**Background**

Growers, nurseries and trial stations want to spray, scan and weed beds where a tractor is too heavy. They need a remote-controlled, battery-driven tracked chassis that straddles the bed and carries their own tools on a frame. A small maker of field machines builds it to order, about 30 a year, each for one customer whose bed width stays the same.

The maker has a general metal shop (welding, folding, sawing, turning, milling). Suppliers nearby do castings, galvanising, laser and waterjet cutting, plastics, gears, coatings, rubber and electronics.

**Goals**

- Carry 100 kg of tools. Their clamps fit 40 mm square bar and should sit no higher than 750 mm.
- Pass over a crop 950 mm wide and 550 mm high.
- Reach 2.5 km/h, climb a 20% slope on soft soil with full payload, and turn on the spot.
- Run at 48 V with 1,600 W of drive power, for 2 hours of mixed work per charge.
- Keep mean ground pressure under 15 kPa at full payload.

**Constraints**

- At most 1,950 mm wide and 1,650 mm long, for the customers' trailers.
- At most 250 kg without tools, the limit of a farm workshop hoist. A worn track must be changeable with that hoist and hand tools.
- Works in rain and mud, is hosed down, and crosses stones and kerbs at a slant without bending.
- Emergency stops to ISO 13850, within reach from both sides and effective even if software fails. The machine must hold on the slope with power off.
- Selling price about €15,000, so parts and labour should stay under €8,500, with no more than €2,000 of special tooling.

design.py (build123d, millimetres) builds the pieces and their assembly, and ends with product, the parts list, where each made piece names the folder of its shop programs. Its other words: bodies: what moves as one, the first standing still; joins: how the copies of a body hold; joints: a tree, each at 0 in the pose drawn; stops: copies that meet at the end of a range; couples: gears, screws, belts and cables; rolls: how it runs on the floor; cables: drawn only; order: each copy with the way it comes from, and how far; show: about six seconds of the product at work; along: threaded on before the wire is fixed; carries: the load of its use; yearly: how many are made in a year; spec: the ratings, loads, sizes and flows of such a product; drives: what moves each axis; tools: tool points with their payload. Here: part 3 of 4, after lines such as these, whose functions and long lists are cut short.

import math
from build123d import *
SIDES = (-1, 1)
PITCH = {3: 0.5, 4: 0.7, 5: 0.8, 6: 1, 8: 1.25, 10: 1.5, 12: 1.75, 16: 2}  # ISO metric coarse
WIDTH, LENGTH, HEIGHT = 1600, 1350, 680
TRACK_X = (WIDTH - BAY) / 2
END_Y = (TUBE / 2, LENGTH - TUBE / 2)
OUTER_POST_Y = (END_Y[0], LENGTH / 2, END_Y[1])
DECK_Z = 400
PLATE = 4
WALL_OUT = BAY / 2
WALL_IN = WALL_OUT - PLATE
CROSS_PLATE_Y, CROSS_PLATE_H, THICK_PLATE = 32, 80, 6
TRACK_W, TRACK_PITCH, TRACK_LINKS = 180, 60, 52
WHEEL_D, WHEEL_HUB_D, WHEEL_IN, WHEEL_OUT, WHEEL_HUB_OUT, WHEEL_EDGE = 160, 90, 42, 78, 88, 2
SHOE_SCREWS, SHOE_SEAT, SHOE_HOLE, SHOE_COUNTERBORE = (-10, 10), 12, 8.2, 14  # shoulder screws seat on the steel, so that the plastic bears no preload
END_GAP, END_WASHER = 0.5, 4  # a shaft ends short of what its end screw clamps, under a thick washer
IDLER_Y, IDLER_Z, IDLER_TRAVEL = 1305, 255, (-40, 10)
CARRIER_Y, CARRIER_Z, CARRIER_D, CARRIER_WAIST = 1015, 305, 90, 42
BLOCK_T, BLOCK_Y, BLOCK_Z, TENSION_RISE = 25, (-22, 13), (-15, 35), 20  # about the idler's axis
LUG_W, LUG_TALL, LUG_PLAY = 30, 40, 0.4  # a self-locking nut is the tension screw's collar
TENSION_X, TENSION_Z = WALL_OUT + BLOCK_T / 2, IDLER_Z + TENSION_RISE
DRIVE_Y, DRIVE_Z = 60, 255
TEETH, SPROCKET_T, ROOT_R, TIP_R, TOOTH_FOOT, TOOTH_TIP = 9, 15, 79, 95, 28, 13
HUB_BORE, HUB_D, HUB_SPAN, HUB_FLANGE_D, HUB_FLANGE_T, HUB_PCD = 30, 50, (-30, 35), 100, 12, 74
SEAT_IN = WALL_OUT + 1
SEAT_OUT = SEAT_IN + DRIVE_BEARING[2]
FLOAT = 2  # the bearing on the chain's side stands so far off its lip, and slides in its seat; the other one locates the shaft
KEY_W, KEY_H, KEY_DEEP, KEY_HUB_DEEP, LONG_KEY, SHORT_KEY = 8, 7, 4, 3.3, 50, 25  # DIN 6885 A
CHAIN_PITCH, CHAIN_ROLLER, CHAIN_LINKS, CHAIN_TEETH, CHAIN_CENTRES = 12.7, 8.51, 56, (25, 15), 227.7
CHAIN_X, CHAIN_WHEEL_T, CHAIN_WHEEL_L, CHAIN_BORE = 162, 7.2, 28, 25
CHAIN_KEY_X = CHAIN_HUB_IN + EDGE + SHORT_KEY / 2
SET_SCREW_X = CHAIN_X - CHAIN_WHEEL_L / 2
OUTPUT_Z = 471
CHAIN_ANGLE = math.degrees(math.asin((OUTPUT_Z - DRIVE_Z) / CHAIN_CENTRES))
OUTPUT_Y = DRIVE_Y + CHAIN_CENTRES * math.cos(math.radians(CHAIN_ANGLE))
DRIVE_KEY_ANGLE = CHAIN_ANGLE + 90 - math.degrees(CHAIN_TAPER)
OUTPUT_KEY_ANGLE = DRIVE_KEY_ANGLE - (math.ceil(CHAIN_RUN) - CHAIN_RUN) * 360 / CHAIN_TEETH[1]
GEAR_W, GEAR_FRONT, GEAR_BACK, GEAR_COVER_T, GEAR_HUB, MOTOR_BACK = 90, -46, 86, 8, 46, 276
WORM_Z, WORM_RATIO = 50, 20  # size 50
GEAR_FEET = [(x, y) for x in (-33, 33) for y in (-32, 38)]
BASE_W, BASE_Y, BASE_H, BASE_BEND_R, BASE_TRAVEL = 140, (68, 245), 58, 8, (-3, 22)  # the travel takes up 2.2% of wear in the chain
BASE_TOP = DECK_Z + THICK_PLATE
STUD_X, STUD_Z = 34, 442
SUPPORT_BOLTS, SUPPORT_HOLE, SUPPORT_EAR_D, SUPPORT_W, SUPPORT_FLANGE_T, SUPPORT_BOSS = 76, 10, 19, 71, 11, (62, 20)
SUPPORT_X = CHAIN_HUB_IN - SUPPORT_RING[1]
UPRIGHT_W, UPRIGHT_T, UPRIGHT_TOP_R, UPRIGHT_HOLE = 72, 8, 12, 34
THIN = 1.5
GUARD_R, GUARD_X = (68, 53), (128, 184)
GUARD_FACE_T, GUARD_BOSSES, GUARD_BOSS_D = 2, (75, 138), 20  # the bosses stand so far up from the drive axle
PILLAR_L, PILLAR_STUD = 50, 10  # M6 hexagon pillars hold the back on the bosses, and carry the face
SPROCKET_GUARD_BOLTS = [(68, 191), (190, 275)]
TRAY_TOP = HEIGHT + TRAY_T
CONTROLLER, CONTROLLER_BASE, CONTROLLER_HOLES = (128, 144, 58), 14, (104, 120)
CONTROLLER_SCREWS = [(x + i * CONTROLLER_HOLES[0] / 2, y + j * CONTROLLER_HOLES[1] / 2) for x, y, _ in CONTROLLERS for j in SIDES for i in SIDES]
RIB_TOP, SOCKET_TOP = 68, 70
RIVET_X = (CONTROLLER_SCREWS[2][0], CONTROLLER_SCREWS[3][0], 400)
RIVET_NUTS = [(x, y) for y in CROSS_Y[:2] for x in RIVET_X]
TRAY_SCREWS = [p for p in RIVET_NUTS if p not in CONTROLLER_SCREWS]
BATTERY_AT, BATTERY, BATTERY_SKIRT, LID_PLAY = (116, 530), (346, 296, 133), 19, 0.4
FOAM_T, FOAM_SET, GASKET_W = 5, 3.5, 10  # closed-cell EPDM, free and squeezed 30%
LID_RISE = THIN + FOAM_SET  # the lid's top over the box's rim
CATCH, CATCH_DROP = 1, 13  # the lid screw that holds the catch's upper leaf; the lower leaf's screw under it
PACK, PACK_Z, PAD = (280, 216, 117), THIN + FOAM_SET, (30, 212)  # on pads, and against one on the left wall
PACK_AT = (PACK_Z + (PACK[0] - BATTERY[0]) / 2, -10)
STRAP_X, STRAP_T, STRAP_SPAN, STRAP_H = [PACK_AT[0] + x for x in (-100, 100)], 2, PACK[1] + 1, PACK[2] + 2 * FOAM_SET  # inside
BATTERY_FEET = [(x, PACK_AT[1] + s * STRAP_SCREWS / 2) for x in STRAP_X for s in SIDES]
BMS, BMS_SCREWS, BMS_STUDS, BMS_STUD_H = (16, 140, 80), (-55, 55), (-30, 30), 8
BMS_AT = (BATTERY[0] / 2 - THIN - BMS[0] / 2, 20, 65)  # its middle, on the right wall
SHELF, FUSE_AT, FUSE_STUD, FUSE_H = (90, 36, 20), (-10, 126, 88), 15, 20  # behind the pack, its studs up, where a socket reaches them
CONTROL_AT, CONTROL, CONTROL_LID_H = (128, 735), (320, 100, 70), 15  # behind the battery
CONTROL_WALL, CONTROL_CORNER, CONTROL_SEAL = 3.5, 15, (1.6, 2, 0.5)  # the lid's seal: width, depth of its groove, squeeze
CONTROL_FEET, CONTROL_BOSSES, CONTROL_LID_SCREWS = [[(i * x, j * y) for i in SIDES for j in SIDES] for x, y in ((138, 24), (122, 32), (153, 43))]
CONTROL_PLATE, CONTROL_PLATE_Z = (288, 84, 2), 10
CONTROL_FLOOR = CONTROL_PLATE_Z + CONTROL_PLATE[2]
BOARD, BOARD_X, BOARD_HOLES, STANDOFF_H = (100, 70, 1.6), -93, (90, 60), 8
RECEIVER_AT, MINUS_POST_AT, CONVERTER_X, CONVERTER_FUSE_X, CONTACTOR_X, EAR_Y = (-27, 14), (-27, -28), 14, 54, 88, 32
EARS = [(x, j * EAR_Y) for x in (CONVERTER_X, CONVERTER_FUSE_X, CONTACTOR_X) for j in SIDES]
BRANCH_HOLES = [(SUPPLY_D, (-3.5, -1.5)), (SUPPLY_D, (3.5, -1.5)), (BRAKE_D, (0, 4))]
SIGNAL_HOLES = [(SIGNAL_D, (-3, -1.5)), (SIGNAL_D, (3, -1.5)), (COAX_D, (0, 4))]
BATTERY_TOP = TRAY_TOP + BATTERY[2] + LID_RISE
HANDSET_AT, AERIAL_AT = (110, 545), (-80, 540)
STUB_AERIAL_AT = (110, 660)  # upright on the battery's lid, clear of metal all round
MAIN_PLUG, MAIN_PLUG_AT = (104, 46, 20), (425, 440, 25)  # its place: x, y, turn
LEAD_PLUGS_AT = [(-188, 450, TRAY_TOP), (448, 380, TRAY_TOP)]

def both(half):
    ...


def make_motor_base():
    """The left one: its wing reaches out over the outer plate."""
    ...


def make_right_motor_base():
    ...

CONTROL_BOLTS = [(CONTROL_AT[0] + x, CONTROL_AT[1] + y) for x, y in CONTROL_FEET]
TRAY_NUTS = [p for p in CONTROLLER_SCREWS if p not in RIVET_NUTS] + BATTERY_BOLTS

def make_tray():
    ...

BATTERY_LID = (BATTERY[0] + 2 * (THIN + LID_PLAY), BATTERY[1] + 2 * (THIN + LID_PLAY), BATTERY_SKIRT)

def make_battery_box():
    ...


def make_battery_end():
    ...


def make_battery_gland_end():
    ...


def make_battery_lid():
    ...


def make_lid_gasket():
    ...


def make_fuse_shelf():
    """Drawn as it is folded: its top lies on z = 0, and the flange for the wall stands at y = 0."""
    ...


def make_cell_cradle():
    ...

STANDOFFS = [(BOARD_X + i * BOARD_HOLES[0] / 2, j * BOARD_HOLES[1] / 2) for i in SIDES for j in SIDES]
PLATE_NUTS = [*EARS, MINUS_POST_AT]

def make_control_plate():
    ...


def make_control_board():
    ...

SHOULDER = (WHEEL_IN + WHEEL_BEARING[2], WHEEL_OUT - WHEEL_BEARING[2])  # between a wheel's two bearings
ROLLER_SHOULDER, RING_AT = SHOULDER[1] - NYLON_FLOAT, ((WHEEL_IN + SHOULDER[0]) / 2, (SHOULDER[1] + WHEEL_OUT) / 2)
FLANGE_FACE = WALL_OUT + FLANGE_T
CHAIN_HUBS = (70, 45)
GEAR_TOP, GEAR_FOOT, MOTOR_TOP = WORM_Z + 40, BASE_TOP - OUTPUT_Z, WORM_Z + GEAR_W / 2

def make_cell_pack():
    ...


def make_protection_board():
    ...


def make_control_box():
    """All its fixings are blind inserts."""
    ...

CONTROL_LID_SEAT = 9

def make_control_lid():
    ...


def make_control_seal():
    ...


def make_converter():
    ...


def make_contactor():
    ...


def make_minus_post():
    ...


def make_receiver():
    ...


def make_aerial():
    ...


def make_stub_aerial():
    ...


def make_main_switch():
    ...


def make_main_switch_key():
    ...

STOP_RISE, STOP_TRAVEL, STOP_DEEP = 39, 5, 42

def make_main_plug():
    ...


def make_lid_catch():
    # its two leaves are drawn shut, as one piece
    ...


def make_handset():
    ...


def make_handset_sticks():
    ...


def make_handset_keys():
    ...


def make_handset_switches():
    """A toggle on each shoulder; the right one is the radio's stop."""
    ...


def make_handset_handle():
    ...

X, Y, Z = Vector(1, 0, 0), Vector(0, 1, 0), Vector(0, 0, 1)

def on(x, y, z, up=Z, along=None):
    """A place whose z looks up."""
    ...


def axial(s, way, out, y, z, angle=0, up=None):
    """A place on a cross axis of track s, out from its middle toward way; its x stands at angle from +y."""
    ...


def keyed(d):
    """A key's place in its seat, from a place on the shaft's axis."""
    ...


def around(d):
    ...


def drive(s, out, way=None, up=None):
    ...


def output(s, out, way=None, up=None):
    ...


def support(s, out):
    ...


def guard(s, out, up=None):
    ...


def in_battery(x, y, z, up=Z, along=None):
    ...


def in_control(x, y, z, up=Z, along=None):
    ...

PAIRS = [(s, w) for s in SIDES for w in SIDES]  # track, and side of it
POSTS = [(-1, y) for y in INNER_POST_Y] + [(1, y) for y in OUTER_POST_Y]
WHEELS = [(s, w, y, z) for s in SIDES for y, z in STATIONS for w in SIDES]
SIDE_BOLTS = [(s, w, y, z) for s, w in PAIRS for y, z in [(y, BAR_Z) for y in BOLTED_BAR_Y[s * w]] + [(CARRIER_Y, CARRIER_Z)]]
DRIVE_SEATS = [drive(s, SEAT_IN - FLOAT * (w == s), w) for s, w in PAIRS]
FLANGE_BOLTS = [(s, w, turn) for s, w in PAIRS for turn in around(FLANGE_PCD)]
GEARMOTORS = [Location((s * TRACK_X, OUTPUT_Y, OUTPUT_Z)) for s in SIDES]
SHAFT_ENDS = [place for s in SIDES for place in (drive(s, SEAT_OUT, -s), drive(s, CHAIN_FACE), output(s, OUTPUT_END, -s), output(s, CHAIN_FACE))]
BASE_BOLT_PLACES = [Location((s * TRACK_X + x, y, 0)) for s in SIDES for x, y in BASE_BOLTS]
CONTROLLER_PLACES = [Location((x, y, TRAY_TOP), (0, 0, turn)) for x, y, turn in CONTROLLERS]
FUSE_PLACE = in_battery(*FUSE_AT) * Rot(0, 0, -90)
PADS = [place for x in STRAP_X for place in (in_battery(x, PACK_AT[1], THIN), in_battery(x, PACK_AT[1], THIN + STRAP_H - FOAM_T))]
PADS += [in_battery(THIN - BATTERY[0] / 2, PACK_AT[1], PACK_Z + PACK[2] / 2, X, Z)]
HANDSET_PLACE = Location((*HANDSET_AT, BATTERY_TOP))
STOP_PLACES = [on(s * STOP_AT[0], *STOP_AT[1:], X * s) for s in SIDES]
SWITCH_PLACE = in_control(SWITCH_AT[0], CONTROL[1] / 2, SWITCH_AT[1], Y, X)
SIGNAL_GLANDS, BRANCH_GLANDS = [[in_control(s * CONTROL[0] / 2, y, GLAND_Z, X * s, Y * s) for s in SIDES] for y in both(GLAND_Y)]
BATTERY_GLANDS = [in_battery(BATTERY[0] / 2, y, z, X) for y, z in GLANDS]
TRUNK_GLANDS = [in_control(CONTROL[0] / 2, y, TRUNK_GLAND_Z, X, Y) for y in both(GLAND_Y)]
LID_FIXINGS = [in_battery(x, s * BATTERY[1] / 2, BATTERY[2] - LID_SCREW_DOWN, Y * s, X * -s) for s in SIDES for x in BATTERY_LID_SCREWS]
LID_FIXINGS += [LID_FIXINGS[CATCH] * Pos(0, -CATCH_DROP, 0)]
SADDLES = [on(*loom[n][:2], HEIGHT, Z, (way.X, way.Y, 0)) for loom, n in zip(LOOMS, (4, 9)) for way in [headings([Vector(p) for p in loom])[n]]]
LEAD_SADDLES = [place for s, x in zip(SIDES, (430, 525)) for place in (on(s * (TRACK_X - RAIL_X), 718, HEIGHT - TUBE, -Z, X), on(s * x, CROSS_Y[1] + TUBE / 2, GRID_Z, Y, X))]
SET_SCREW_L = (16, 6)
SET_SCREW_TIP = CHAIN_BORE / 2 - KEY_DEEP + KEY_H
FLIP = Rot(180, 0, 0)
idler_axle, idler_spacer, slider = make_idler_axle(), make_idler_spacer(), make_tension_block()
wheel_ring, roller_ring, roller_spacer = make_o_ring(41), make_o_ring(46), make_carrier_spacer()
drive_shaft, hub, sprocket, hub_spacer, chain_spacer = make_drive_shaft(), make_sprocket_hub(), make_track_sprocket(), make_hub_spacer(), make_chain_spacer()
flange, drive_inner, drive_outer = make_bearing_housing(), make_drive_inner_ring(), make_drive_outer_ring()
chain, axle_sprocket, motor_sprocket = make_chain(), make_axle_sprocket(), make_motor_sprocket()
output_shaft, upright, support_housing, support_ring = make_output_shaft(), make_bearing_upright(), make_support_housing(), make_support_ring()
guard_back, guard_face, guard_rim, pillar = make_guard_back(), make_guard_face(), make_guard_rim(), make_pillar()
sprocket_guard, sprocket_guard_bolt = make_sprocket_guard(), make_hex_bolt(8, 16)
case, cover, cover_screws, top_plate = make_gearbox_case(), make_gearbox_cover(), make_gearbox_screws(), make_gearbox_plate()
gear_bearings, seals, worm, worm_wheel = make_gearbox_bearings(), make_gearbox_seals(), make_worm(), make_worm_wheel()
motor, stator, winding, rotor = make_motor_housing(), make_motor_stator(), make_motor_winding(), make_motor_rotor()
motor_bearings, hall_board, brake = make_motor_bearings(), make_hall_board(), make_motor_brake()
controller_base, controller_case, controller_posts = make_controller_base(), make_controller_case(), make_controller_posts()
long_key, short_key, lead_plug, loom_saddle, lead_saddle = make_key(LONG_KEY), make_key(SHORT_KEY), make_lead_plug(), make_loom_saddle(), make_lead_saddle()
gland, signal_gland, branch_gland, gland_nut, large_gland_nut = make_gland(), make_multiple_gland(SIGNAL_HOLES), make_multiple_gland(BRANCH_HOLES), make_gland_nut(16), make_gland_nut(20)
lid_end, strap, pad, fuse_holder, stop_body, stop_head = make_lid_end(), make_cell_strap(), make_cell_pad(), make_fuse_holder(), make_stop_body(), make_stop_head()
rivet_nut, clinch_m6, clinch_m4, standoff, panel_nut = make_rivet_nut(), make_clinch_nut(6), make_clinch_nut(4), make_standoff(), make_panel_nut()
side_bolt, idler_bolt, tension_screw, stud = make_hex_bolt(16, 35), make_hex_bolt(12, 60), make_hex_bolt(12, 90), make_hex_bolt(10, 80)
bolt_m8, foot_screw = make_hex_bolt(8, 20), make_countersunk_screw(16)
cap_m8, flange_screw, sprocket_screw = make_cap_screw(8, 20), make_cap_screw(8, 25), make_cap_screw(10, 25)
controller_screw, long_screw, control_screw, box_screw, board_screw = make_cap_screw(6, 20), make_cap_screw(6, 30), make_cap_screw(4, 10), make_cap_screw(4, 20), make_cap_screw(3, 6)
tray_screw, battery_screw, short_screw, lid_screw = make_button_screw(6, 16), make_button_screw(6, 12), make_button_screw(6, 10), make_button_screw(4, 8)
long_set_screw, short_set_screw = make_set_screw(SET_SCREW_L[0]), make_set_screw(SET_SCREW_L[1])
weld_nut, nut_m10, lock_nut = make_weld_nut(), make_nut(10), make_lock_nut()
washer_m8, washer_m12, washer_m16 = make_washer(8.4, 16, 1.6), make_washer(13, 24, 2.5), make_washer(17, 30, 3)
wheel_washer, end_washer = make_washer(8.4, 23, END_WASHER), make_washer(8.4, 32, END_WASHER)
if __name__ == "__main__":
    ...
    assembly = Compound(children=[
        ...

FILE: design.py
        *[axial(s, w, RING_AT[1], CARRIER_Y, CARRIER_Z) * roller_ring for s, w in PAIRS],  # Carrier O-ring
        *[axial(s, w, WHEEL_OUT, CARRIER_Y, CARRIER_Z) * roller_spacer for s, w in PAIRS],  # Carrier spacer
        *[axial(s, 1, 0, IDLER_Y, IDLER_Z) * idler_axle for s in SIDES],  # Idler axle
        *[axial(s, w, WHEEL_OUT, IDLER_Y, IDLER_Z) * idler_spacer for s, w in PAIRS],  # Idler spacer
        *[Location((s * TRACK_X + w * TENSION_X, IDLER_Y, IDLER_Z)) * slider for s, w in PAIRS],  # Tension block
        *[axial(s, w, WALL_OUT + BLOCK_T, IDLER_Y, IDLER_Z) * washer_m12 for s, w in PAIRS],  # Idler washer
        *[axial(s, w, WALL_OUT + BLOCK_T + 2.5, IDLER_Y, IDLER_Z) * idler_bolt for s, w in PAIRS],  # Idler bolt
        *[on(s * TRACK_X + w * TENSION_X, LENGTH, TENSION_Z, Y, Z) * tension_screw for s, w in PAIRS],  # Tension screw
        *[on(s * TRACK_X + w * TENSION_X, LENGTH - THICK_PLATE - LUG_PLAY, TENSION_Z, -Y, Z) * lock_nut for s, w in PAIRS],  # Tension lock nut
        *[drive(s, 0) * drive_shaft for s in SIDES],  # Drive shaft
        *[drive(s, 0) * hub for s in SIDES],  # Sprocket hub
        *[drive(s, -SPROCKET_T / 2) * sprocket for s in SIDES],  # Track sprocket
        *[drive(s, -SPROCKET_T / 2) * turn * FLIP * sprocket_screw for s in SIDES for turn in around(HUB_PCD)],  # Sprocket screw
        *[drive(s, -SEAT_IN) * hub_spacer for s in SIDES],  # Hub spacer
        *[drive(s, SEAT_OUT - FLOAT) * chain_spacer for s in SIDES],  # Chain spacer
        *[axial(s, w, 0, DRIVE_Y, DRIVE_Z) * flange for s, w in PAIRS],  # Bearing housing
        *[place * drive_inner for place in DRIVE_SEATS],  # Drive bearing inner
        *[place * drive_outer for place in DRIVE_SEATS],  # Drive bearing outer
        *[axial(s, w, FLANGE_FACE, DRIVE_Y, DRIVE_Z) * turn * flange_screw for s, w, turn in FLANGE_BOLTS],  # Flange screw
        *[axial(s, w, WALL_IN, DRIVE_Y, DRIVE_Z) * turn * FLIP * weld_nut for s, w, turn in FLANGE_BOLTS],  # Flange nut
        *[place * long_key for s in SIDES for place in (drive(s, 0) * keyed(HUB_BORE), output(s, 0) * keyed(CHAIN_BORE))],  # Long key
        *[place(s, CHAIN_KEY_X) * keyed(CHAIN_BORE) * short_key for s in SIDES for place in (drive, output)],  # Short key
        *[place * end_washer for place in SHAFT_ENDS],  # End washer
        *[place * Pos(0, 0, END_WASHER) * bolt_m8 for place in SHAFT_ENDS],  # End screw
        *[drive(s, CHAIN_X, up=-s) * axle_sprocket for s in SIDES],  # Axle sprocket
        *[output(s, CHAIN_X, up=-s) * motor_sprocket for s in SIDES],  # Motor sprocket
        *[drive(s, SET_SCREW_X) * on(SET_SCREW_TIP + SET_SCREW_L[0], 0, 0, X) * long_set_screw for s in SIDES],  # Axle set screw
        *[output(s, SET_SCREW_X) * on(SET_SCREW_TIP + SET_SCREW_L[1], 0, 0, X) * short_set_screw for s in SIDES],  # Motor set screw
        *[axial(s, s, CHAIN_X, DRIVE_Y, DRIVE_Z, CHAIN_ANGLE, 1) * chain for s in SIDES],  # Chain
        *[guard(s, GUARD_X[1] - GUARD_FACE_T) * guard_face for s in SIDES],  # Guard face
        *[guard(s, GUARD_X[0]) * guard_rim for s in SIDES],  # Guard rim
        *[guard(s, GUARD_X[1]) * Pos(x, 0, 0) * short_screw for s in SIDES for x in GUARD_BOSSES],  # Guard screw
        *[on(s * TRACK_X + w * (WALL_OUT + GUARD_FACE_T / 2) - GUARD_FACE_T / 2, 0, 0, X, Y) * sprocket_guard for s, w in PAIRS],  # Sprocket guard
        *[axial(s, w, WALL_IN, y, z) * FLIP * weld_nut for s, w in PAIRS for y, z in SPROCKET_GUARD_BOLTS],  # Sprocket guard nut
        *[axial(s, w, WALL_OUT + GUARD_FACE_T, y, z) * sprocket_guard_bolt for s, w in PAIRS for y, z in SPROCKET_GUARD_BOLTS],  # Sprocket guard bolt
        Location((-TRACK_X, 0, DECK_Z)) * make_motor_base(),  # Motor base-1
        Location((TRACK_X, 0, DECK_Z)) * make_right_motor_base(),  # Right motor base-1
        *[on(s * (TRACK_X + SUPPORT_X - UPRIGHT_T / 2) - UPRIGHT_T / 2, OUTPUT_Y, OUTPUT_Z, X, Y) * upright for s in SIDES],  # Bearing upright
        *[support(s, SUPPORT_X) * support_housing for s in SIDES],  # Support bearing housing
        *[support(s, SUPPORT_X) * support_ring for s in SIDES],  # Support bearing ring
        *[support(s, SUPPORT_X + SUPPORT_FLANGE_T) * Pos(0, y, 0) * cap_m8 for s in SIDES for y in both(SUPPORT_BOLTS / 2)],  # Support screw
        *[on(s * TRACK_X + x, OUTPUT_Y + y, DECK_Z, -Z) * foot_screw for s in SIDES for x, y in GEAR_FEET],  # Gearbox foot screw
        *[on(s * TRACK_X + w * STUD_X, BASE_Y[0] + THICK_PLATE, STUD_Z, Y, X) * stud for s, w in PAIRS],  # Adjusting stud
        *[on(s * TRACK_X + w * STUD_X, BASE_Y[0], STUD_Z, -Y, X) * nut_m10 for s, w in PAIRS],  # Stud nut
        *[on(s * TRACK_X + w * STUD_X, y, STUD_Z, Y * e, X) * nut_m10 for s, w in PAIRS for y, e in ((CROSS_PLATE_Y, -1), (CROSS_PLATE_Y + THICK_PLATE, 1))],  # Adjusting nut
        *[place * Pos(0, 0, BASE_TOP) * washer_m8 for place in BASE_BOLT_PLACES],  # Base washer
        *[place * Pos(0, 0, BASE_TOP + 1.6) * bolt_m8 for place in BASE_BOLT_PLACES],  # Base bolt
        *[place * Pos(0, 0, DECK_Z - PLATE) * FLIP * weld_nut for place in BASE_BOLT_PLACES],  # Base nut
        *[output(s, 0) * output_shaft for s in SIDES],  # Output shaft
        *[place * case for place in GEARMOTORS],  # Gearbox case
        *[place * cover for place in GEARMOTORS],  # Gearbox cover
        *[place * cover_screws for place in GEARMOTORS],  # Gearbox cover screws
        *[place * top_plate for place in GEARMOTORS],  # Gearbox plate
        *[place * gear_bearings for place in GEARMOTORS],  # Gearbox bearings
        *[place * seals for place in GEARMOTORS],  # Gearbox seals
        *[place * worm for place in GEARMOTORS],  # Worm
        *[output(s, 0) * worm_wheel for s in SIDES],  # Worm wheel
        *[place * motor for place in GEARMOTORS],  # Motor housing
        *[place * stator for place in GEARMOTORS],  # Motor stator
        *[place * winding for place in GEARMOTORS],  # Motor winding
        *[place * rotor for place in GEARMOTORS],  # Motor rotor
        *[place * motor_bearings for place in GEARMOTORS],  # Motor bearings
        *[place * hall_board for place in GEARMOTORS],  # Hall board
        *[place * brake for place in GEARMOTORS],  # Motor brake
        *[Location((x, y, HEIGHT)) * rivet_nut for x, y in RIVET_NUTS],  # Rivet nut
        Location((0, 0, HEIGHT)) * make_tray(),  # Tray-1
        *[on(x, y, HEIGHT, -Z) * clinch_m6 for x, y in TRAY_NUTS],  # Tray nut
        *[Location((x, y, TRAY_TOP)) * tray_screw for x, y in TRAY_SCREWS],  # Tray screw
        *[place * controller_base for place in CONTROLLER_PLACES],  # Controller base
        *[place * controller_case for place in CONTROLLER_PLACES],  # Controller case
        *[place * controller_posts for place in CONTROLLER_PLACES],  # Controller terminals
        *[Location((x, y, TRAY_TOP + CONTROLLER_BASE)) * controller_screw for x, y in CONTROLLER_SCREWS if (x, y) not in RIVET_NUTS],  # Controller screw
        *[Location((x, y, TRAY_TOP + CONTROLLER_BASE)) * long_screw for x, y in CONTROLLER_SCREWS if (x, y) in RIVET_NUTS],  # Long controller screw
        in_battery(0, 0, 0) * make_battery_box(),  # Battery box-1
        in_battery(-BATTERY[0] / 2, 0, 0, X, Y) * make_battery_end(),  # Battery end-1
        in_battery(BATTERY[0] / 2 - THIN, 0, 0, X, Y) * make_battery_gland_end(),  # Battery gland end-1
        in_battery(FUSE_AT[0], BATTERY[1] / 2 - THIN, FUSE_AT[2], -Z, X) * make_fuse_shelf(),  # Fuse shelf-1
        in_battery(0, 0, THIN) * make_cell_cradle(),  # Cell cradle-1
        *[place * pad for place in PADS],  # Cell pad
        in_battery(*PACK_AT, PACK_Z) * make_cell_pack(),  # Cell pack-1
        *[in_battery(x, PACK_AT[1], THIN) * strap for x in STRAP_X],  # Cell strap
        *[in_battery(x, y, THIN + STRAP_T) * battery_screw for x, y in BATTERY_FEET],  # Battery screw
        in_battery(*BMS_AT) * make_protection_board(),  # Protection board-1
        *[in_battery(BATTERY[0] / 2, BMS_AT[1] + y, BMS_AT[2], X) * lid_screw for y in BMS_SCREWS],  # Protection board screw
        FUSE_PLACE * fuse_holder,  # Fuse holder-1

        *[FUSE_PLACE * Pos(0, y, 3) * lid_screw for y in both(EAR_Y)],  # Fuse screw
        *[FUSE_PLACE * Pos(0, y, -THIN) * FLIP * clinch_m4 for y in both(EAR_Y)],  # Fuse nut
        *[place * gland for place in BATTERY_GLANDS + TRUNK_GLANDS],  # Gland
        *[place * Pos(0, 0, -wall) * FLIP * gland_nut for places, wall in ((BATTERY_GLANDS, THIN), (TRUNK_GLANDS, CONTROL_WALL)) for place in places],  # Gland nut
        in_battery(0, 0, BATTERY[2] + LID_RISE, -Z, X) * make_battery_lid(),  # Battery lid-1
        *[in_battery(s * (BATTERY_LID[0] - THIN) / 2 - THIN / 2, 0, BATTERY[2] + LID_RISE, X, -Y) * lid_end for s in SIDES],  # Lid end
        in_battery(0, 0, BATTERY[2] + FOAM_SET - FOAM_T) * make_lid_gasket(),  # Lid gasket-1
        LID_FIXINGS[CATCH] * Pos(0, 0, THIN + LID_PLAY) * make_lid_catch(),  # Lid catch-1
        *[place * Pos(0, 0, -THIN) * FLIP * clinch_m4 for place in LID_FIXINGS],  # Lid nut
        *[place * Pos(0, 0, THIN + LID_PLAY + 1.5 * (k in (CATCH, len(LID_FIXINGS) - 1))) * lid_screw for k, place in enumerate(LID_FIXINGS)],  # Lid screw
        in_control(0, 0, 0) * make_control_box(),  # Control box-1
        *[on(x, y, HEIGHT, -Z) * lid_screw for x, y in CONTROL_BOLTS],  # Control box screw
        *[place * signal_gland for place in SIGNAL_GLANDS],  # Signal gland
        *[place * branch_gland for place in BRANCH_GLANDS],  # Branch gland
        *[place * Pos(0, 0, -CONTROL_WALL) * FLIP * large_gland_nut for place in SIGNAL_GLANDS + BRANCH_GLANDS],  # Large gland nut
        in_control(0, 0, CONTROL_PLATE_Z) * make_control_plate(),  # Control plate-1
        *[in_control(x, y, CONTROL_PLATE_Z, -Z) * clinch_m4 for x, y in PLATE_NUTS],  # Plate nut
        *[in_control(x, y, CONTROL_FLOOR) * lid_screw for x, y in CONTROL_BOSSES],  # Plate screw
        *[in_control(x, y, CONTROL_PLATE_Z) * standoff for x, y in STANDOFFS],  # Standoff
        in_control(BOARD_X, 0, CONTROL_PLATE_Z + STANDOFF_H) * make_control_board(),  # Control board-1
        *[in_control(x, y, CONTROL_PLATE_Z + STANDOFF_H + BOARD[2]) * board_screw for x, y in STANDOFFS],  # Board screw
        in_control(*RECEIVER_AT, CONTROL_FLOOR) * make_receiver(),  # Receiver-1
        in_control(*MINUS_POST_AT, CONTROL_FLOOR) * make_minus_post(),  # Minus post-1
        in_control(CONVERTER_X, 0, CONTROL_FLOOR) * make_converter(),  # Converter-1
        in_control(CONVERTER_FUSE_X, 0, CONTROL_FLOOR) * fuse_holder,  # Converter fuse-1
        in_control(CONTACTOR_X, 0, CONTROL_FLOOR) * make_contactor(),  # Contactor-1
        *[in_control(x, y, CONTROL_FLOOR + 3) * control_screw for x, y in EARS],  # Control screw
        in_control(0, 0, CONTROL[2]) * make_control_lid(),  # Control lid-1
        in_control(0, 0, CONTROL[2] - CONTROL_SEAL[2]) * make_control_seal(),  # Control seal-1
        *[in_control(x, y, CONTROL[2] + CONTROL_LID_SEAT) * box_screw for x, y in CONTROL_LID_SCREWS],  # Control lid screw
        SWITCH_PLACE * make_main_switch(),  # Main switch-1
        SWITCH_PLACE * make_main_switch_key(),  # Main switch key-1
        *[place * stop_body for place in STOP_PLACES],  # Stop button body
        *[place * stop_head for place in STOP_PLACES],  # Stop button head
        *[place * panel_nut for place in (SWITCH_PLACE, *[stop * Pos(0, 0, -PLATE) * FLIP for stop in STOP_PLACES])],  # Panel nut
        Location((*STUB_AERIAL_AT, BATTERY_TOP)) * make_stub_aerial(),  # Stub aerial-1
        Location((*AERIAL_AT, TRAY_TOP)) * make_aerial(),  # Aerial-1
        Location((*MAIN_PLUG_AT[:2], TRAY_TOP + RIB_TOP), (0, 0, MAIN_PLUG_AT[2])) * make_main_plug(),  # Main plug-1
        *[Location(at) * lead_plug for at in LEAD_PLUGS_AT],  # Lead plug
        *[place * loom_saddle for place in SADDLES],  # Loom saddle
        *[place * lead_saddle for place in LEAD_SADDLES],  # Lead saddle
        HANDSET_PLACE * make_handset(),  # Handset-1
        HANDSET_PLACE * make_handset_sticks(),  # Handset sticks-1
        HANDSET_PLACE * make_handset_keys(),  # Handset keys-1
        HANDSET_PLACE * make_handset_switches(),  # Handset switches-1
        HANDSET_PLACE * make_handset_handle(),  # Handset handle-1
    ])


# ---------------------------------------------------------------- the product

BLACK = "black paint"
GEARMOTOR = "gearmotor: brushless motor 48 V 800 W 3000 rpm with Hall sensors, thermistor and 24 V spring brake, on a worm gearbox reducer size 50, 20:1, hollow shaft 25"
DRIVE_BALL_BEARING = "self-aligning ball bearing 2205-2RS, 25 x 52 x 18"
SUPPORT_UNIT = "self-aligning two-bolt flange bearing unit BLF205, bore 25, sealed"
ENCLOSURE = "enclosure IP66 320 x 100 x 85, polycarbonate, with clear lid and seal, drilled by its supplier"
CHAIN = f"roller chain 08B-1, simplex, {CHAIN_LINKS} pitches"
MOTOR_CONTROLLER = "brushless motor controller 48 V, 25 A continuous, 50 A peak, sealed, with Hall and thermistor inputs"
STOP_BUTTON = "emergency stop button 22 mm, 40 mm head, twist release, 1 NC 24 V 3 A, sealed IP67 with a moulded lead"
MAIN_SWITCH = "battery main switch 48 V 100 A, sealed IP67, with key"
RADIO = "radio handset 2.4 GHz, two sticks and a stop switch, with its own cells"


def made(name, material, finish, **more):
    return {name: {"folder": name.lower().replace(" ", "_"), "material": material, "finish": finish, **more}}


def bought(name, what, material=None, finish=None, grams=None, **more):
    given = {"material": material, "finish": finish, "grams": grams, **more}
    return {name: {"bought": what, **{k: v for k, v in given.items() if v is not None}}}


def thread(d, start, end, male=False, pitch=None):
    return {"male": male, "d": d, "pitch": pitch or PITCH[d], "from": list(start), "to": list(end)}


S235, S355, C45, DC01 = "mild steel S235", "structural steel S355", "steel C45", "steel DC01"
PIECES = [
    *[made(name, S235, BLACK) for name in ("Outer rail", "Inner rail", "End tube", "Tray tube", "Cross tube", "Side tie", "Centre tie", "Post")],
    *[made(name, S235, BLACK) for name in ("Deck", "Side plate", "Outer plate", "Bar saddle", "Gusset", "Cross plate", "Tension lug", "Stop tab", "Guard boss", "Motor base", "Right motor base", "Bearing upright")],
    *[made(name, S355, BLACK) for name in ("Wheel beam", "Hanger", "Hanger cap", "Wheel axle", "Cross bar")],
    *[made(name, DC01, BLACK) for name in ("Guard back", "Guard face", "Guard rim", "Sprocket guard", "Battery box", "Battery end", "Battery gland end", "Fuse shelf", "Battery lid", "Lid end", "Cell strap")],
    *[made(name, C45, "blackened steel") for name in ("Idler axle", "Carrier axle", "Drive shaft", "Output shaft", "Sprocket hub")],
    made("Bearing housing", "aluminium 6061-T6", "aluminium"),
    *[made(name, S235, "zinc steel") for name in ("Wheel spacer", "Idler spacer", "Carrier spacer", "Chain spacer")],
    made("Tension block", S235, "zinc steel", threads=[thread(12, (0, BLOCK_Y[1], TENSION_RISE), (0, BLOCK_Y[0], TENSION_RISE))]),
    made("Hub spacer", S235, "blackened steel"), made("Track sprocket", "wear steel 450 HB", BLACK),
    *[made(name, "PA6", "#26272a plastic") for name in ("Wheel", "Carrier roller")],
    made("Slide shoe", "HDPE", "black plastic"),
    *[made(name, "aluminium 5052-H32", "aluminium") for name in ("Tray", "Control plate")],
    *[made(name, "foam", "dark grey foam") for name in ("Cell cradle", "Cell pad", "Lid gasket")],
    made("Control board", "FR4", "green plastic"),
    bought("Track", f"rubber track belt {TRACK_W} x {TRACK_PITCH} x {TRACK_LINKS} links, with steel cores and cords", "rubber", "black rubber", 14500),
    bought("Chain", CHAIN, "steel", "grey steel", 500),
    *[bought(name, f"sprocket 08B-1, {n} teeth, bore 25, keyway 8", C45, "steel", grams, threads=[thread(6, (d / 2, 0, CHAIN_X - SET_SCREW_X), (CHAIN_BORE / 2 + KEY_HUB_DEEP, 0, CHAIN_X - SET_SCREW_X))])
      for name, n, d, grams in zip(("Axle sprocket", "Motor sprocket"), CHAIN_TEETH, CHAIN_HUBS, (930, 303))],
    bought("Gearbox case", GEARMOTOR, "aluminium", "#25272a paint", 1950, threads=[thread(6, (x, y, GEAR_FOOT), (x, y, GEAR_FOOT + 14)) for x, y in GEAR_FEET]),
    bought("Gearbox cover", GEARMOTOR, "aluminium", BLACK, 200), bought("Gearbox cover screws", GEARMOTOR, "steel", "zinc steel", 30),
    bought("Gearbox plate", GEARMOTOR, "aluminium", "aluminium", 25), bought("Gearbox bearings", GEARMOTOR, "steel", "steel", 520),
    bought("Gearbox seals", GEARMOTOR, "rubber NBR", "black rubber", 45), bought("Worm", GEARMOTOR, "steel", "steel", 430),
    bought("Worm wheel", GEARMOTOR, "bronze", "bronze", 1200), bought("Motor housing", GEARMOTOR, "aluminium", "#3a3e44 paint", 1150),
    bought("Motor stator", GEARMOTOR, "steel", "grey steel", 1650), bought("Motor winding", GEARMOTOR, "copper", "copper", 550),
    bought("Motor rotor", GEARMOTOR, "steel", "steel", 1150), bought("Motor bearings", GEARMOTOR, "steel", "steel", 90),
    bought("Hall board", GEARMOTOR, "FR4", "green plastic", 10), bought("Motor brake", GEARMOTOR, "steel", "zinc steel", 750),
    *[bought(f"{use} bearing {part}", f"BEARING {size}", finish=finish) for use, size in (("Wheel", 6004), ("Carrier", 6005)) for part, finish in (("inner", "steel"), ("outer", "blackened steel" if use == "Wheel" else "steel"))],
    bought("Drive bearing inner", DRIVE_BALL_BEARING, "steel", "steel", 50), bought("Drive bearing outer", DRIVE_BALL_BEARING, "steel", "steel", 115),
    bought("Support bearing housing", SUPPORT_UNIT, "cast iron", BLACK, 340), bought("Support bearing ring", SUPPORT_UNIT, "steel", "blackened steel", 80),
    *[bought(name, f"parallel key DIN6885 A 8 x 7 x {n}, steel C45", C45, "bright steel", round(0.42 * n)) for name, n in (("Long key", LONG_KEY), ("Short key", SHORT_KEY))],
    bought("Wheel O-ring", "ORING 41x2"), bought("Carrier O-ring", "ORING 46x2"),
    bought("Tube plug", "tube end plug or cap, plug for tube 40 x 40 x 1-2.5", "polyethylene", "black plastic", 9),
    bought("Wheel washer", "heavy washer DIN6340 M8, 8.4 x 23 x 4", "steel", "blackened steel", 11), bought("End washer", "shaft end washer 8.4 x 32 x 4", "steel", "zinc steel", 23),
    *[bought(name, what, finish="blackened steel") for name, what in (
        ("Wheel screw", "ISO4762 M8x20"), ("Side washer", "ISO7089 M16"), ("Side bolt", "ISO4017 M16x35"), ("Idler washer", "ISO7089 M12"), ("Idler bolt", "ISO4017 M12x60"),
        ("Sprocket screw", "ISO4762 M10x25"), ("Flange screw", "ISO4762 M8x25"), ("Support screw", "ISO4762 M8x20"), ("End screw", "ISO4017 M8x20"), ("Axle set screw", "ISO4026 M6x16"), ("Motor set screw", "ISO4026 M6x6"),
        ("Adjusting nut", "ISO4032 M10"), ("Stud nut", "ISO4032 M10"), ("Gearbox foot screw", "ISO10642 M6x16"))],
    *[bought(name, what) for name, what in (
        ("Tension screw", "ISO4017 M12x90"), ("Tension lock nut", "ISO7040 M12"), ("Guard screw", "ISO7380 M6x10"), ("Adjusting stud", "ISO4017 M10x80"),
        ("Base washer", "ISO7089 M8"), ("Base bolt", "ISO4017 M8x20"), ("Sprocket guard bolt", "ISO4017 M8x16"), ("Tray nut", "CLINCH M6"), ("Plate nut", "CLINCH M4"), ("Tray screw", "ISO7380 M6x16"),
        ("Controller screw", "ISO4762 M6x20"), ("Long controller screw", "ISO4762 M6x30"), ("Battery screw", "ISO7380 M6x12"), ("Lid nut", "CLINCH M4"), ("Standoff", "STANDOFF M3x8"),
        ("Protection board screw", "ISO7380 M4x8"), ("Board screw", "ISO4762 M3x6"), ("Control screw", "ISO4762 M4x10"),
        ("Control box screw", "ISO7380 M4x8"), ("Plate screw", "ISO7380 M4x8"), ("Control lid screw", "ISO4762 M4x20"), ("Fuse screw", "ISO7380 M4x8"), ("Fuse nut", "CLINCH M4"))],
    *[bought(name, "hexagon weld nut DIN929 M8", S235, BLACK, 6, threads=[thread(8, (0, 0, 0), (0, 0, 6.5))]) for name in ("Base nut", "Flange nut", "Sprocket guard nut")],
    bought("Shoe screw", f"shoulder screw ISO7379 8 x {SHOE_SEAT}, thread M6", "steel", "blackened steel", 12, threads=[thread(6, (0, 0, -SHOE_SEAT), (0, 0, -SHOE_SEAT - 11), True)]),
    bought("Guard pillar", f"hexagon pillar M6 x {PILLAR_L}, male and female, 10 across flats", "steel", "zinc steel", 33, threads=[thread(6, (0, 0, 0), (0, 0, -PILLAR_STUD), True), thread(6, (0, 0, PILLAR_L), (0, 0, PILLAR_L - 12))]),
    bought("Lid screw", "ISO7380 M4x8", finish="zinc steel"),
    bought("Rivet nut", "rivet nut M6 with a small countersunk head, 13 long", "zinc steel", "zinc steel", 3, threads=[thread(6, (0, 0, -6), (0, 0, -13))]),
    bought("Gland", "GLAND M16", finish="light grey plastic"),
    bought("Gland nut", "gland lock nut M16 x 1.5", "pa6", "light grey plastic", 2, threads=[thread(16, (0, 0, 0), (0, 0, 5), pitch=1.5)]),
    *[bought(name, f"cable gland M20 x 1.5, IP68, its seal with holes {', '.join(f'{d:g}' for d, _ in holes)}", "pa6", "black plastic", 11, threads=[thread(20, (0, 0, 0), (0, 0, -10), True, 1.5)])
      for name, holes in (("Signal gland", SIGNAL_HOLES), ("Branch gland", BRANCH_HOLES))],
    bought("Large gland nut", "gland lock nut M20 x 1.5", "pa6", "black plastic", 3, threads=[thread(20, (0, 0, 0), (0, 0, 6), pitch=1.5)]),
    bought("Control box", ENCLOSURE, "PC", "dark grey plastic", 440, threads=[thread(4, (*at, z), (*at, z + deep)) for places, z, deep in ((CONTROL_FEET, 0, 8), (CONTROL_BOSSES, CONTROL_PLATE_Z, -8), (CONTROL_LID_SCREWS, CONTROL[2], -13)) for at in places]),
    bought("Control lid", ENCLOSURE, "PC", "clear", 160), bought("Control seal", ENCLOSURE, "silicone", "grey rubber", 4),
    bought("Controller base", MOTOR_CONTROLLER, "aluminium", "aluminium", 650), bought("Controller case", MOTOR_CONTROLLER, "PC", "#8796a5 plastic", 420),
    bought("Controller terminals", MOTOR_CONTROLLER, "brass", "zinc steel", 45),
    bought("Cell pack", "lithium iron phosphate battery pack 48 V 30 Ah, 90 A, 16 cells sealed under an insulating cover, with thermistor, handle and flying leads", "aluminium", "blue plastic", 11500),
    bought("Protection board", "battery protection board (BMS) 16S 48 V 100 A in a finned case", "aluminium", "aluminium", 260, threads=[thread(4, (BMS[0] / 2, y, 0), (BMS[0] / 2 - 9, y, 0)) for y in BMS_SCREWS]),
    bought("Lid catch", "lid catch 26 x 25", "stainless steel", "stainless steel", 9),
    bought("Receiver", "radio receiver 2.4 GHz 5 V, 6 channels, with fail-safe and two aerial sockets for diversity", "ABS", "black plastic", 14),
    bought("Aerial", "self-adhesive stick aerial 2.4 GHz, for metal surfaces", "ABS", "white plastic", 15), bought("Stub aerial", "quarter-wave stub aerial 2.4 GHz on a foot with a neodymium magnet", "ABS", "black plastic", 30),
    bought("Converter", "DC-DC converter 48 V to 24 V 3 A, potted, fused", "aluminium", "aluminium", 120),
    bought("Contactor", "DC contactor 48 V 100 A, coil 24 V 4 W, with precharge resistor", "PA6-GF30", "black plastic", 150),
    bought("Fuse holder", "bolt-down fuse holder with MIDI fuse 70 V 100 A", "PA6-GF30", "black plastic", 35),
    bought("Converter fuse", "bolt-down fuse holder with blade fuse 58 V 5 A", "PA6-GF30", "black plastic", 25),
    bought("Minus post", "insulated terminal post M6, 150 A, with an M4 foot", "PA6-GF30", "black plastic", 14, threads=[thread(4, (0, 0, 0), (0, 0, -5), True)]),
    bought("Main switch key", MAIN_SWITCH, "PA6-GF30", "red plastic", 8),
    bought("Main switch", MAIN_SWITCH, "PA6-GF30", "black plastic", 95, threads=[thread(22, (0, 0, 10), (0, 0, -CONTROL_WALL), True, 1.5)]),
    bought("Stop button body", STOP_BUTTON, "pa6", "yellow plastic", 30, threads=[thread(22, (0, 0, -16), (0, 0, -0.5), True, 1.5)]),
    bought("Stop button head", STOP_BUTTON, "pa6", "red plastic", 14),
    bought("Panel nut", "panel ring nut M22 x 1.5", "pa6", "grey plastic", 4, threads=[thread(22, (0, 0, 0), (0, 0, 6), pitch=1.5)]),
    bought("Main plug", "two-pole battery plug pair 120 A, keyed", "PC", "#c9ced0 plastic", 130),
    bought("Lead plug", "keyed four-way plug of the programming lead", "PA6", "white plastic", 3),
    *[bought(name, "self-adhesive saddle 20 x 20 with its nylon tie", "PA6", "black plastic", 2) for name in ("Loom saddle", "Lead saddle")],
    bought("Handset", RADIO, "ABS", "#e4e6e8 plastic", 520), bought("Handset sticks", RADIO, "aluminium", "brass", 8),
    bought("Handset keys", RADIO, "ABS", "black plastic", 8), bought("Handset switches", RADIO, "steel", "chrome", 8), bought("Handset handle", RADIO, "steel", "chrome", 30),
]


def copies(name, *numbers):
    return [f"{name}-{n}" for n in numbers]


def first(name, count):
    return copies(name, *range(1, count + 1))


def of(k, name, each=1):
    """The copies on track k, 0 left and 1 right."""
    return copies(name, *range(k * each + 1, (k + 1) * each + 1))


def one(k, name):
    return f"{name}-{k + 1}"


def plates_of(k):
    """The two plates of track k, in the order of x."""
    return [one(k, "Side plate"), one(k, "Outer plate")][::SIDES[k]]


def put(what, way, travel):
    return {"put": what, "from": list(way), "travel": travel}


def folded_in(rings):
    return {"put": rings, "in_place": "opened"}  # an O-ring is folded, and opens into its groove


def group(name, *steps):
    return {"group": name, "steps": list(steps)}


def hinge(name, parent, at, axis, **more):
    return {"name": name, "type": "hinge", "on": parent, "moves": name, "at": list(at), "axis": list(axis), **more}


def bearing(use, *numbers):
    return copies(f"{use} bearing inner", *numbers) + copies(f"{use} bearing outer", *numbers)


GEARMOTOR_FIXED = ("Gearbox case", "Gearbox cover", "Gearbox cover screws", "Gearbox plate", "Gearbox bearings", "Gearbox seals", "Motor housing", "Motor stator", "Motor winding", "Motor bearings", "Hall board", "Motor brake")
MOTOR_BASES = ("Motor base-1", "Right motor base-1")
NUT_TURNS = [360 * abs(end) / PITCH[10] for end in BASE_TRAVEL[::-1]]  # back the front and the rear adjusting nuts off for the motor base's whole travel
TRACKS = list(enumerate(zip(SIDES, ("left", "right"))))
bodies, joints, couples, stops, joins = {"frame": ["Deck-1"]}, [], [], [], []

for k, (s, side) in TRACKS:
    x, deck_k, plates = s * TRACK_X, one(k, "Deck"), plates_of(k)
    axle_k, base_k, output_k, rotor_k, idler_k = (f"{side} {n}" for n in ("drive", "chain tension", "gearbox output", "motor", "track tension"))
    bodies[axle_k] = [*[one(k, n) for n in ("Drive shaft", "Sprocket hub", "Track sprocket", "Hub spacer", "Chain spacer", "Axle sprocket", "Axle set screw")], *of(k, "Sprocket screw", 4),
                      *of(k, "Drive bearing inner", 2), of(k, "Long key", 2)[0], of(k, "Short key", 2)[0], *of(k, "End washer", 4)[:2], *of(k, "End screw", 4)[:2]]
    bodies[base_k] = [MOTOR_BASES[k], *[one(k, n) for n in (*GEARMOTOR_FIXED, "Bearing upright", "Support bearing housing")], *of(k, "Support screw", 2), *of(k, "Gearbox foot screw", 4), *of(k, "Adjusting stud", 2), *of(k, "Stud nut", 2)]
    bodies[output_k] = [*[one(k, n) for n in ("Output shaft", "Worm wheel", "Support bearing ring", "Motor sprocket", "Motor set screw")], of(k, "Long key", 2)[1], of(k, "Short key", 2)[1], *of(k, "End washer", 4)[2:], *of(k, "End screw", 4)[2:]]
    bodies[rotor_k] = [one(k, "Motor rotor"), one(k, "Worm")]
    bodies[idler_k] = [one(k, "Idler axle"), *of(k, "Wheel bearing inner", 24)[-4:], *of(k, "Wheel spacer", 12)[-2:], *[c for n in ("Idler spacer", "Tension block", "Idler washer", "Idler bolt") for c in of(k, n, 2)]]
    bodies[f"{side} carrier"] = [one(k, "Carrier roller"), *of(k, "Carrier bearing outer", 2), *of(k, "Carrier O-ring", 2)]
    joints += [
        hinge(axle_k, "frame", (x, DRIVE_Y, DRIVE_Z), X),
        {"name": base_k, "type": "slide", "on": "frame", "moves": base_k, "at": [x, OUTPUT_Y, DECK_Z], "axis": list(Y), "range": list(BASE_TRAVEL), "holds_by": [MOTOR_BASES[k], deck_k],
         "after": {f"{side} adjusting nut {n + 1}": NUT_TURNS[n % 2] for n in range(4)}},
        hinge(output_k, base_k, (x, OUTPUT_Y, OUTPUT_Z), X),
        hinge(rotor_k, base_k, (x, OUTPUT_Y + GEAR_BACK, OUTPUT_Z + WORM_Z), Y),
        {"name": idler_k, "type": "slide", "on": "frame", "moves": idler_k, "at": [x, IDLER_Y, IDLER_Z], "axis": list(Y), "range": list(IDLER_TRAVEL), "holds_by": [of(k, "Tension block", 2)[0], plates[0]]},
        hinge(f"{side} carrier", "frame", (x, CARRIER_Y, CARRIER_Z), X),
    ]
    stops += [{"joint": base_k, "at": end, "between": [MOTOR_BASES[k], of(k, "Base bolt", 4)[0]]} for end in BASE_TRAVEL]
    stops += [{"joint": idler_k, "at": end, "between": [of(k, "Idler bolt", 2)[0], plates[0]]} for end in IDLER_TRAVEL]
    couples += [
        {"follows": output_k, "drive": axle_k, "ratio": CHAIN_TEETH[0] / CHAIN_TEETH[1], "between": [one(k, "Motor sprocket"), one(k, "Axle sprocket")], "belt": one(k, "Chain")},
        {"follows": rotor_k, "drive": output_k, "ratio": WORM_RATIO, "between": [one(k, "Worm"), one(k, "Worm wheel")], "unit": True},
        {"follows": f"{side} carrier", "drive": axle_k, "between": [one(k, "Carrier roller"), one(k, "Track sprocket")], "belt": one(k, "Track")},
    ]
    for n, (_, w, y, z) in enumerate(WHEELS[12 * k:12 * k + 12]):
        name = f"{side} {'idler' if y == IDLER_Y else f'road wheel {n // 2 + 1}'} {'outer' if w == s else 'inner'}"
        bodies[name] = [of(k, "Wheel", 12)[n], *[c for part in ("bearing outer", "O-ring") for c in of(k, f"Wheel {part}", 24)[2 * n:2 * n + 2]]]
        joints.append(hinge(name, idler_k if y == IDLER_Y else "frame", (x + w * sum(SHOULDER) / 2, y, z), X))
        couples.append({"follows": name, "drive": axle_k, "between": [bodies[name][0], one(k, "Track sprocket")], "belt": one(k, "Track")})
        joins += [[c, bodies[name][0], "press"] for c in bodies[name][1:3]]
    for n, w in enumerate(SIDES):
        name = f"{side} tension screw {n + 1}"
        bodies[name] = [of(k, "Tension screw", 2)[n], of(k, "Tension lock nut", 2)[n]]
        joints.append(hinge(name, "frame", (x + w * TENSION_X, LENGTH, TENSION_Z), Y))
        couples.append({"follows": name, "drive": idler_k, "ratio": -360 / PITCH[12], "between": [bodies[name][0], of(k, "Tension block", 2)[n]]})
    for n, nut in enumerate(of(k, "Adjusting nut", 4)):
        name = f"{side} adjusting nut {n + 1}"
        bodies[name] = [nut]
        joints.append(hinge(name, base_k, (x + SIDES[n // 2] * STUD_X, CROSS_PLATE_Y + n % 2 * THICK_PLATE, STUD_Z), Y * SIDES[n % 2], type="screw", pitch=PITCH[10], range=[0, NUT_TURNS[n % 2]]))
    bodies[f"{side} stop button"] = [one(k, "Stop button head")]
    joints.append({"name": f"{side} stop button", "type": "slide", "on": "frame", "moves": f"{side} stop button", "at": list(STOP_PLACES[k].position + X * s * STOP_RISE), "axis": list(X * -s), "range": [0, STOP_TRAVEL]})
    # MIG fillet welds
    rails, posts = {1: one(k, "Outer rail"), -1: one(k, "Inner rail")}, of(k, "Post", len(POSTS))
    welds = [(c, deck_k) for c in [*plates, *posts, *of(k, "Gusset", 4), one(k, "Cross plate"), *of(k, "Base nut", 4)]]
    welds += [(c, plates[n // each]) for name, each in (("Gusset", 2), ("Bar saddle", 2), ("Tension lug", 1), ("Flange nut", 4), ("Sprocket guard nut", 2)) for n, c in enumerate(of(k, name, 2 * each))]
    welds += [(c, one(k, "Outer plate")) for c in of(k, "Guard boss", 2)] + [(one(k, "Bearing upright"), MOTOR_BASES[k])]
    welds += [(one(k, "Stop tab"), c) for c in (rails[1], posts[POSTS.index((1, OUTER_POST_Y[1]))])]
    welds += [(c, f"End tube-{1 + (y > LENGTH / 2)}" if w < 0 and y in END_Y else rails[w]) for c, (w, y) in zip(posts, POSTS)]
    welds += [(rail, c) for rail in rails.values() for c in first("End tube", 2) + of(k, "Side tie", 2)]
    welds += [(one(k, "Inner rail"), c) for c in first("Tray tube", 2) + ["Cross tube-1"]]
    welds += [(one(k, "Cross plate"), c) for c, (_, y) in zip(posts, POSTS) if y == END_Y[0]]
    welds += [(one(k, "Wheel beam"), c) for c in of(k, "Wheel axle", 5) + of(k, "Hanger", 4)]
    welds += [pair for name in ("Cross bar", "Hanger cap") for pair in zip(of(k, "Hanger", 4), of(k, name, 4))] + [(one(k, "Guard face"), one(k, "Guard rim"))]
    joins += [[a, b, "weld"] for a, b in welds]
    joins += [[c, one(k, "Outer rail"), "press"] for c in of(k, "Tube plug", 2)]
    joins += [[c, one(k, "Carrier roller"), "press"] for c in of(k, "Carrier bearing outer", 2)]
    # retaining compound: in the seat of the locating bearing, and a spot that keeps each spacer on its axle while the frame is lowered
    joins += [[of(k, "Drive bearing outer", 2)[1 - k], of(k, "Bearing housing", 2)[1 - k], "glue"]]
    joins += [[c, one(k, f"{name} axle"), "glue"] for name in ("Idler", "Carrier") for c in of(k, f"{name} spacer", 2)]

# Every screw in a tapped hole of the running gear, the drives and the guards is set with thread locker, which no join names
joins += [[a, b, "weld"] for a, b in (("Centre tie-1", "End tube-1"), ("Centre tie-1", "Tray tube-1"), ("Centre tie-2", "End tube-2"), ("Centre tie-2", "Cross tube-1"))]
joins += [[c, f"Tray tube-{1 + n // len(RIVET_X)}", "crimp"] for n, c in enumerate(first("Rivet nut", len(RIVET_NUTS)))]
# self-clinching nuts and standoffs are pressed in until the sheet flows into their groove
joins += [[c, sheet, "press"] for sheet, inserts in (("Tray-1", first("Tray nut", len(TRAY_NUTS))), ("Battery box-1", first("Lid nut", len(LID_FIXINGS))), ("Fuse shelf-1", first("Fuse nut", 2)),
                                                     ("Control plate-1", first("Plate nut", len(PLATE_NUTS)) + first("Standoff", 4))) for c in inserts]
# the ends of the battery's box and lid are TIG-welded tight all round, the shelf is spot-welded; the screws through the box are set in sealant, which no join names
joins += [[c, "Battery box-1", "weld"] for c in ("Battery end-1", "Battery gland end-1", "Fuse shelf-1")] + [[c, "Battery lid-1", "weld"] for c in first("Lid end", 2)]
# self-adhesive tape
joins += [[a, b, "glue"] for a, b in (("Receiver-1", "Control plate-1"), ("Aerial-1", "Tray-1"), ("Lid gasket-1", "Battery lid-1"), ("Cell cradle-1", "Battery box-1"), ("Loom saddle-1", "Inner rail-1"), ("Loom saddle-2", "Side tie-3"),
                                      *zip(first("Cell pad", 5), ("Battery box-1", "Cell strap-1", "Battery box-1", "Cell strap-2", "Battery end-1")),
                                      *zip(first("Lead saddle", 4), ("Inner rail-1", "Tray tube-2", "Inner rail-2", "Tray tube-2")))]
joins += [["Stub aerial-1", "Battery lid-1", "magnet"]]
joins += [["Handset-1", "Battery lid-1", "rests"], ["Main plug-1", "Controller case-2", "rests"], ["Lead plug-1", "Tray-1", "rests"], ["Lead plug-2", "Tray-1", "rests"]]


def wheel_steps(k, stations):
    """Bearings, spacers and wheels onto both ends of these axles of track k."""
    steps = []
    for n, w in enumerate(SIDES):
        wheels = [12 * k + 2 * station + n + 1 for station in stations]
        for m in wheels:
            steps.append(group(f"wheel {m}", {"put": [f"Wheel-{m}"]}, folded_in(copies("Wheel O-ring", 2 * m - 1, 2 * m)), put(bearing("Wheel", 2 * m - 1), X * -w, 20), put([f"Wheel spacer-{m}"], X * w, 40), put(bearing("Wheel", 2 * m), X * w, 30)))
            steps.append(put([f"@wheel {m}"], X * w, 80))
    return steps


def track_set(k, s, side):
    """Beam, sprocket, carrier roller and idler stand in a fixture, and the endless track is laid round them.

    The frame comes down until its saddles sit on the cross bars. To change a track, the set drops out below, once its drive shaft and side bolts are out.
    """
    beam_steps = [{"put": [one(k, "Wheel beam")]}, put(of(k, "Wheel axle", 5), X, 120), put(of(k, "Hanger", 4), Z, 30), put(of(k, "Cross bar", 4), X, 150), put(of(k, "Hanger cap", 4), Z, 20)]
    beam_steps += [put(of(k, "Slide shoe", 4), Z, 20), put(of(k, "Shoe screw", 8), Z, 45), *wheel_steps(k, range(5))]
    beam_steps += [put(of(k, name, 10)[n::2], X * w, 30) for n, w in enumerate(SIDES) for name in ("Wheel washer", "Wheel screw")]
    return [
        group(f"{side} beam", *beam_steps),
        group(f"{side} idler", {"put": [one(k, "Idler axle")]}, *wheel_steps(k, [5]), *[put([c], X * w, 40) for c, w in zip(of(k, "Idler spacer", 2), SIDES)]),
        group(f"{side} carrier", {"put": [one(k, "Carrier roller")]}, folded_in(of(k, "Carrier O-ring", 2)), put([one(k, "Carrier axle")], X, 200),
              *[put(what, X * w, 50) for n, w in enumerate(SIDES) for what in (bearing("Carrier", 2 * k + n + 1), [of(k, "Carrier spacer", 2)[n]])]),
        group(f"{side} sprocket", {"put": [one(k, "Sprocket hub")]}, put([one(k, "Track sprocket")], X * -s, 50), put(of(k, "Sprocket screw", 4), X * -s, 40)),
        *[put([f"@{side} {name}"], way, 250) for name, way in (("beam", X * s), ("idler", X * s), ("carrier", Z), ("sprocket", X * s))],
        {"put": [one(k, "Track")], "in_place": "wound"},  # laid round, in one endless piece
    ]


def gearmotor_steps(k, s, side):
    unit = [one(k, n) for n in (*GEARMOTOR_FIXED, "Worm", "Worm wheel", "Motor rotor")]
    return [
        group(f"{side} gearmotor", {"put": [MOTOR_BASES[k]]}, put([one(k, "Bearing upright")], Z, 20), put(of(k, "Adjusting stud", 2), Y, 90), put(of(k, "Stud nut", 2), -Y, 80), put(of(k, "Adjusting nut", 4)[1::2], -Y, 60), put(unit, Z, 70), put(of(k, "Gearbox foot screw", 4), -Z, 25)),
        {"put": [f"@{side} gearmotor"], "path": [[0, 50, 0], [0, 0, 10], [s * 250, 0, 0]]},
        put(of(k, "Adjusting nut", 4)[::2], -Y, 50), put(of(k, "Base washer", 4), Z, 20), put(of(k, "Base bolt", 4), Z, 30),
    ]


def drive_steps(k, s, side):
    out, key_way = X * s, lambda angle: (0, math.cos(math.radians(angle)), math.sin(math.radians(angle)))
    steps = []
    for n, w in enumerate(SIDES):
        steps += [put([f"{name}-{m}" for m, bolt in enumerate(SIDE_BOLTS, 1) if bolt[:2] == (s, w)], X * w, 45) for name in ("Side washer", "Side bolt")]
        steps += [put([of(k, name, 2)[n]], X * w, 70) for name in ("Tension block", "Idler washer", "Idler bolt")]
        steps += [put([of(k, "Sprocket guard", 2)[n]], X * w, 40), put(of(k, "Sprocket guard bolt", 4)[2 * n:2 * n + 2], X * w, 30)]
    steps += [put(of(k, "Tension lock nut", 2), Z, 40), put(of(k, "Tension screw", 2), Y, 100)]
    steps += [group(f"{side} drive shaft", {"put": [one(k, "Drive shaft")]}, put([of(k, "Long key", 2)[0]], key_way(DRIVE_KEY_ANGLE), 10)), put([f"@{side} drive shaft"], out, 260), put([one(k, "Hub spacer")], -out, 110)]
    for n, w in enumerate(SIDES):
        m = 2 * k + n + 1
        steps += [group(f"bearing housing {m}", {"put": [f"Bearing housing-{m}"]}, put(bearing("Drive", m), X * -w, 30)), put([f"@bearing housing {m}"], X * w, 70)]
        steps += [put(of(k, "Flange screw", 8)[4 * n:4 * n + 4], X * w, 40)]
    steps += [group(f"{side} output shaft", {"put": [one(k, "Output shaft")]}, put([of(k, "Long key", 2)[1]], key_way(OUTPUT_KEY_ANGLE), 10)), put([f"@{side} output shaft"], out, 170), put([one(k, "Chain spacer")], out, 45)]
    steps += [put([one(k, "Support bearing housing"), one(k, "Support bearing ring")], out, 70), put(of(k, "Support screw", 2), out, 30), put([one(k, "Guard back")], out, 50), put(of(k, "Guard pillar", 2), out, 20)]
    for n, (name, angle) in enumerate((("Axle", DRIVE_KEY_ANGLE), ("Motor", OUTPUT_KEY_ANGLE))):
        steps += [put([of(k, "Short key", 2)[n]], key_way(angle), 10), put([one(k, f"{name} sprocket")], out, 40), put([one(k, f"{name} set screw")], key_way(angle), 25)]
    steps += [put(of(k, name, 4)[n::2], out * way, 120) for n, way in enumerate(SIDES) for name in ("End washer", "End screw")]
    steps += [{"put": [one(k, "Chain")], "in_place": "wound"}]  # closed with a connecting link, which is drawn like the others
    return steps + [group(f"{side} guard", {"put": [one(k, "Guard face")]}, put([one(k, "Guard rim")], -out, 20)), put([f"@{side} guard"], out, 60), put(of(k, "Guard screw", 2), out, 20)]


frame_steps = [
    {"put": ["Deck-1"]}, put(of(0, "Post", len(POSTS)), Z, 30), put(["Outer rail-1"], Z, 50), put(["Inner rail-1"], Z, 50), put(first("End tube", 2), Z, 50),
    put(["Outer rail-2"], Z, 50), put(["Inner rail-2"], Z, 50), put(of(1, "Post", len(POSTS)), -Z, 30), put(["Deck-2"], -Z, 30), put(first("Side plate", 2) + first("Outer plate", 2), -Z, 30),
    put([*first("Tray tube", 2), "Cross tube-1", *first("Side tie", 4)], Z, 50), put(first("Centre tie", 2), Z, 50),
    put(first("Gusset", 8)[::2], -Y, 20), put(first("Gusset", 8)[1::2], Y, 20), put(first("Cross plate", 2), Y, 30), put(first("Tension lug", 4), Y, 20), put(first("Base nut", 8), -Z, 20),
    *[put(what, X * s, 70) for k, (s, _) in TRACKS for what in ([one(k, "Stop tab")], of(k, "Guard boss", 2))],
    *[put(of(m, "Bar saddle", 2) + of(m, "Flange nut", 4) + of(m, "Sprocket guard nut", 2), X * -w, 20) for m, (_, w) in enumerate(PAIRS)],
    put(first("Tube plug", 4)[::2], -Y, 20), put(first("Tube plug", 4)[1::2], Y, 20), put(first("Rivet nut", len(RIVET_NUTS)), Z, 20),
    *[step for k, track_k in TRACKS for step in gearmotor_steps(k, *track_k)],
]
electric_steps = [
    group("tray", {"put": ["Tray-1"]}, put(first("Tray nut", len(TRAY_NUTS)), -Z, 10)), put(["@tray"], Z, 30), put(first("Tray screw", len(TRAY_SCREWS)), Z, 25),
    group("control plate", {"put": ["Control plate-1"]}, put(first("Standoff", 4) + first("Plate nut", len(PLATE_NUTS)), -Z, 12)),
    group("control box", {"put": ["Control box-1"]}, put(["@control plate"], Z, 80), put(first("Plate screw", 4), Z, 20),
          put(["Control board-1", "Receiver-1", "Minus post-1", "Converter-1", "Converter fuse-1", "Contactor-1"], Z, 80), put(first("Board screw", 4) + first("Control screw", len(EARS)), Z, 20),
          {"put": ["Main switch-1"], "path": [[0, -15, 0], [0, 0, 60]]}, put(["Panel nut-1"], Y, 20), put(["Main switch key-1"], Y, 30),
          *[step for k, s in enumerate(SIDES) for step in (put([one(k, "Signal gland"), one(k, "Branch gland")], X * s, 15), put(copies("Large gland nut", k + 1, k + 3), X * -s, 10))],
          put(of(1, "Gland", 2), X, 15), put(of(1, "Gland nut", 2), -X, 7)),

    put(["@control box"], Z, 40), put(first("Control box screw", 4), -Z, 15), put(["Control lid-1", "Control seal-1"], Z, 30), put(first("Control lid screw", 4), Z, 30),
    group("fuse shelf", {"put": ["Fuse shelf-1"]}, put(first("Fuse nut", 2), -Z, 10)),
    group("battery box", {"put": ["Battery box-1"]}, put(of(0, "Lid nut", 4) + ["Lid nut-9"], Y, 10), put(of(1, "Lid nut", 4), -Y, 10), put(["Battery end-1"], -X, 20), put(["Battery gland end-1"], X, 20), put(["@fuse shelf"], -Y, 30),
          put(["Cell cradle-1", *copies("Cell pad", 1, 3)], Z, 150), put(["Cell pad-5"], X, 20), put(of(0, "Gland", 2), X, 15), put(of(0, "Gland nut", 2), -X, 12),
          put(["Protection board-1", "Fuse holder-1"], Z, 120), put(first("Protection board screw", 2), X, 12), put(first("Fuse screw", 2), Z, 15)),
    put(["@battery box"], Z, 120), put(["Cell pack-1"], Z, 150),
    *[group(f"cell strap {n}", {"put": [f"Cell strap-{n}"]}, put([f"Cell pad-{2 * n}"], -Z, 130)) for n in (1, 2)], *[put([f"@cell strap {n}"], Z, 150) for n in (1, 2)], put(first("Battery screw", 4), Z, 40),
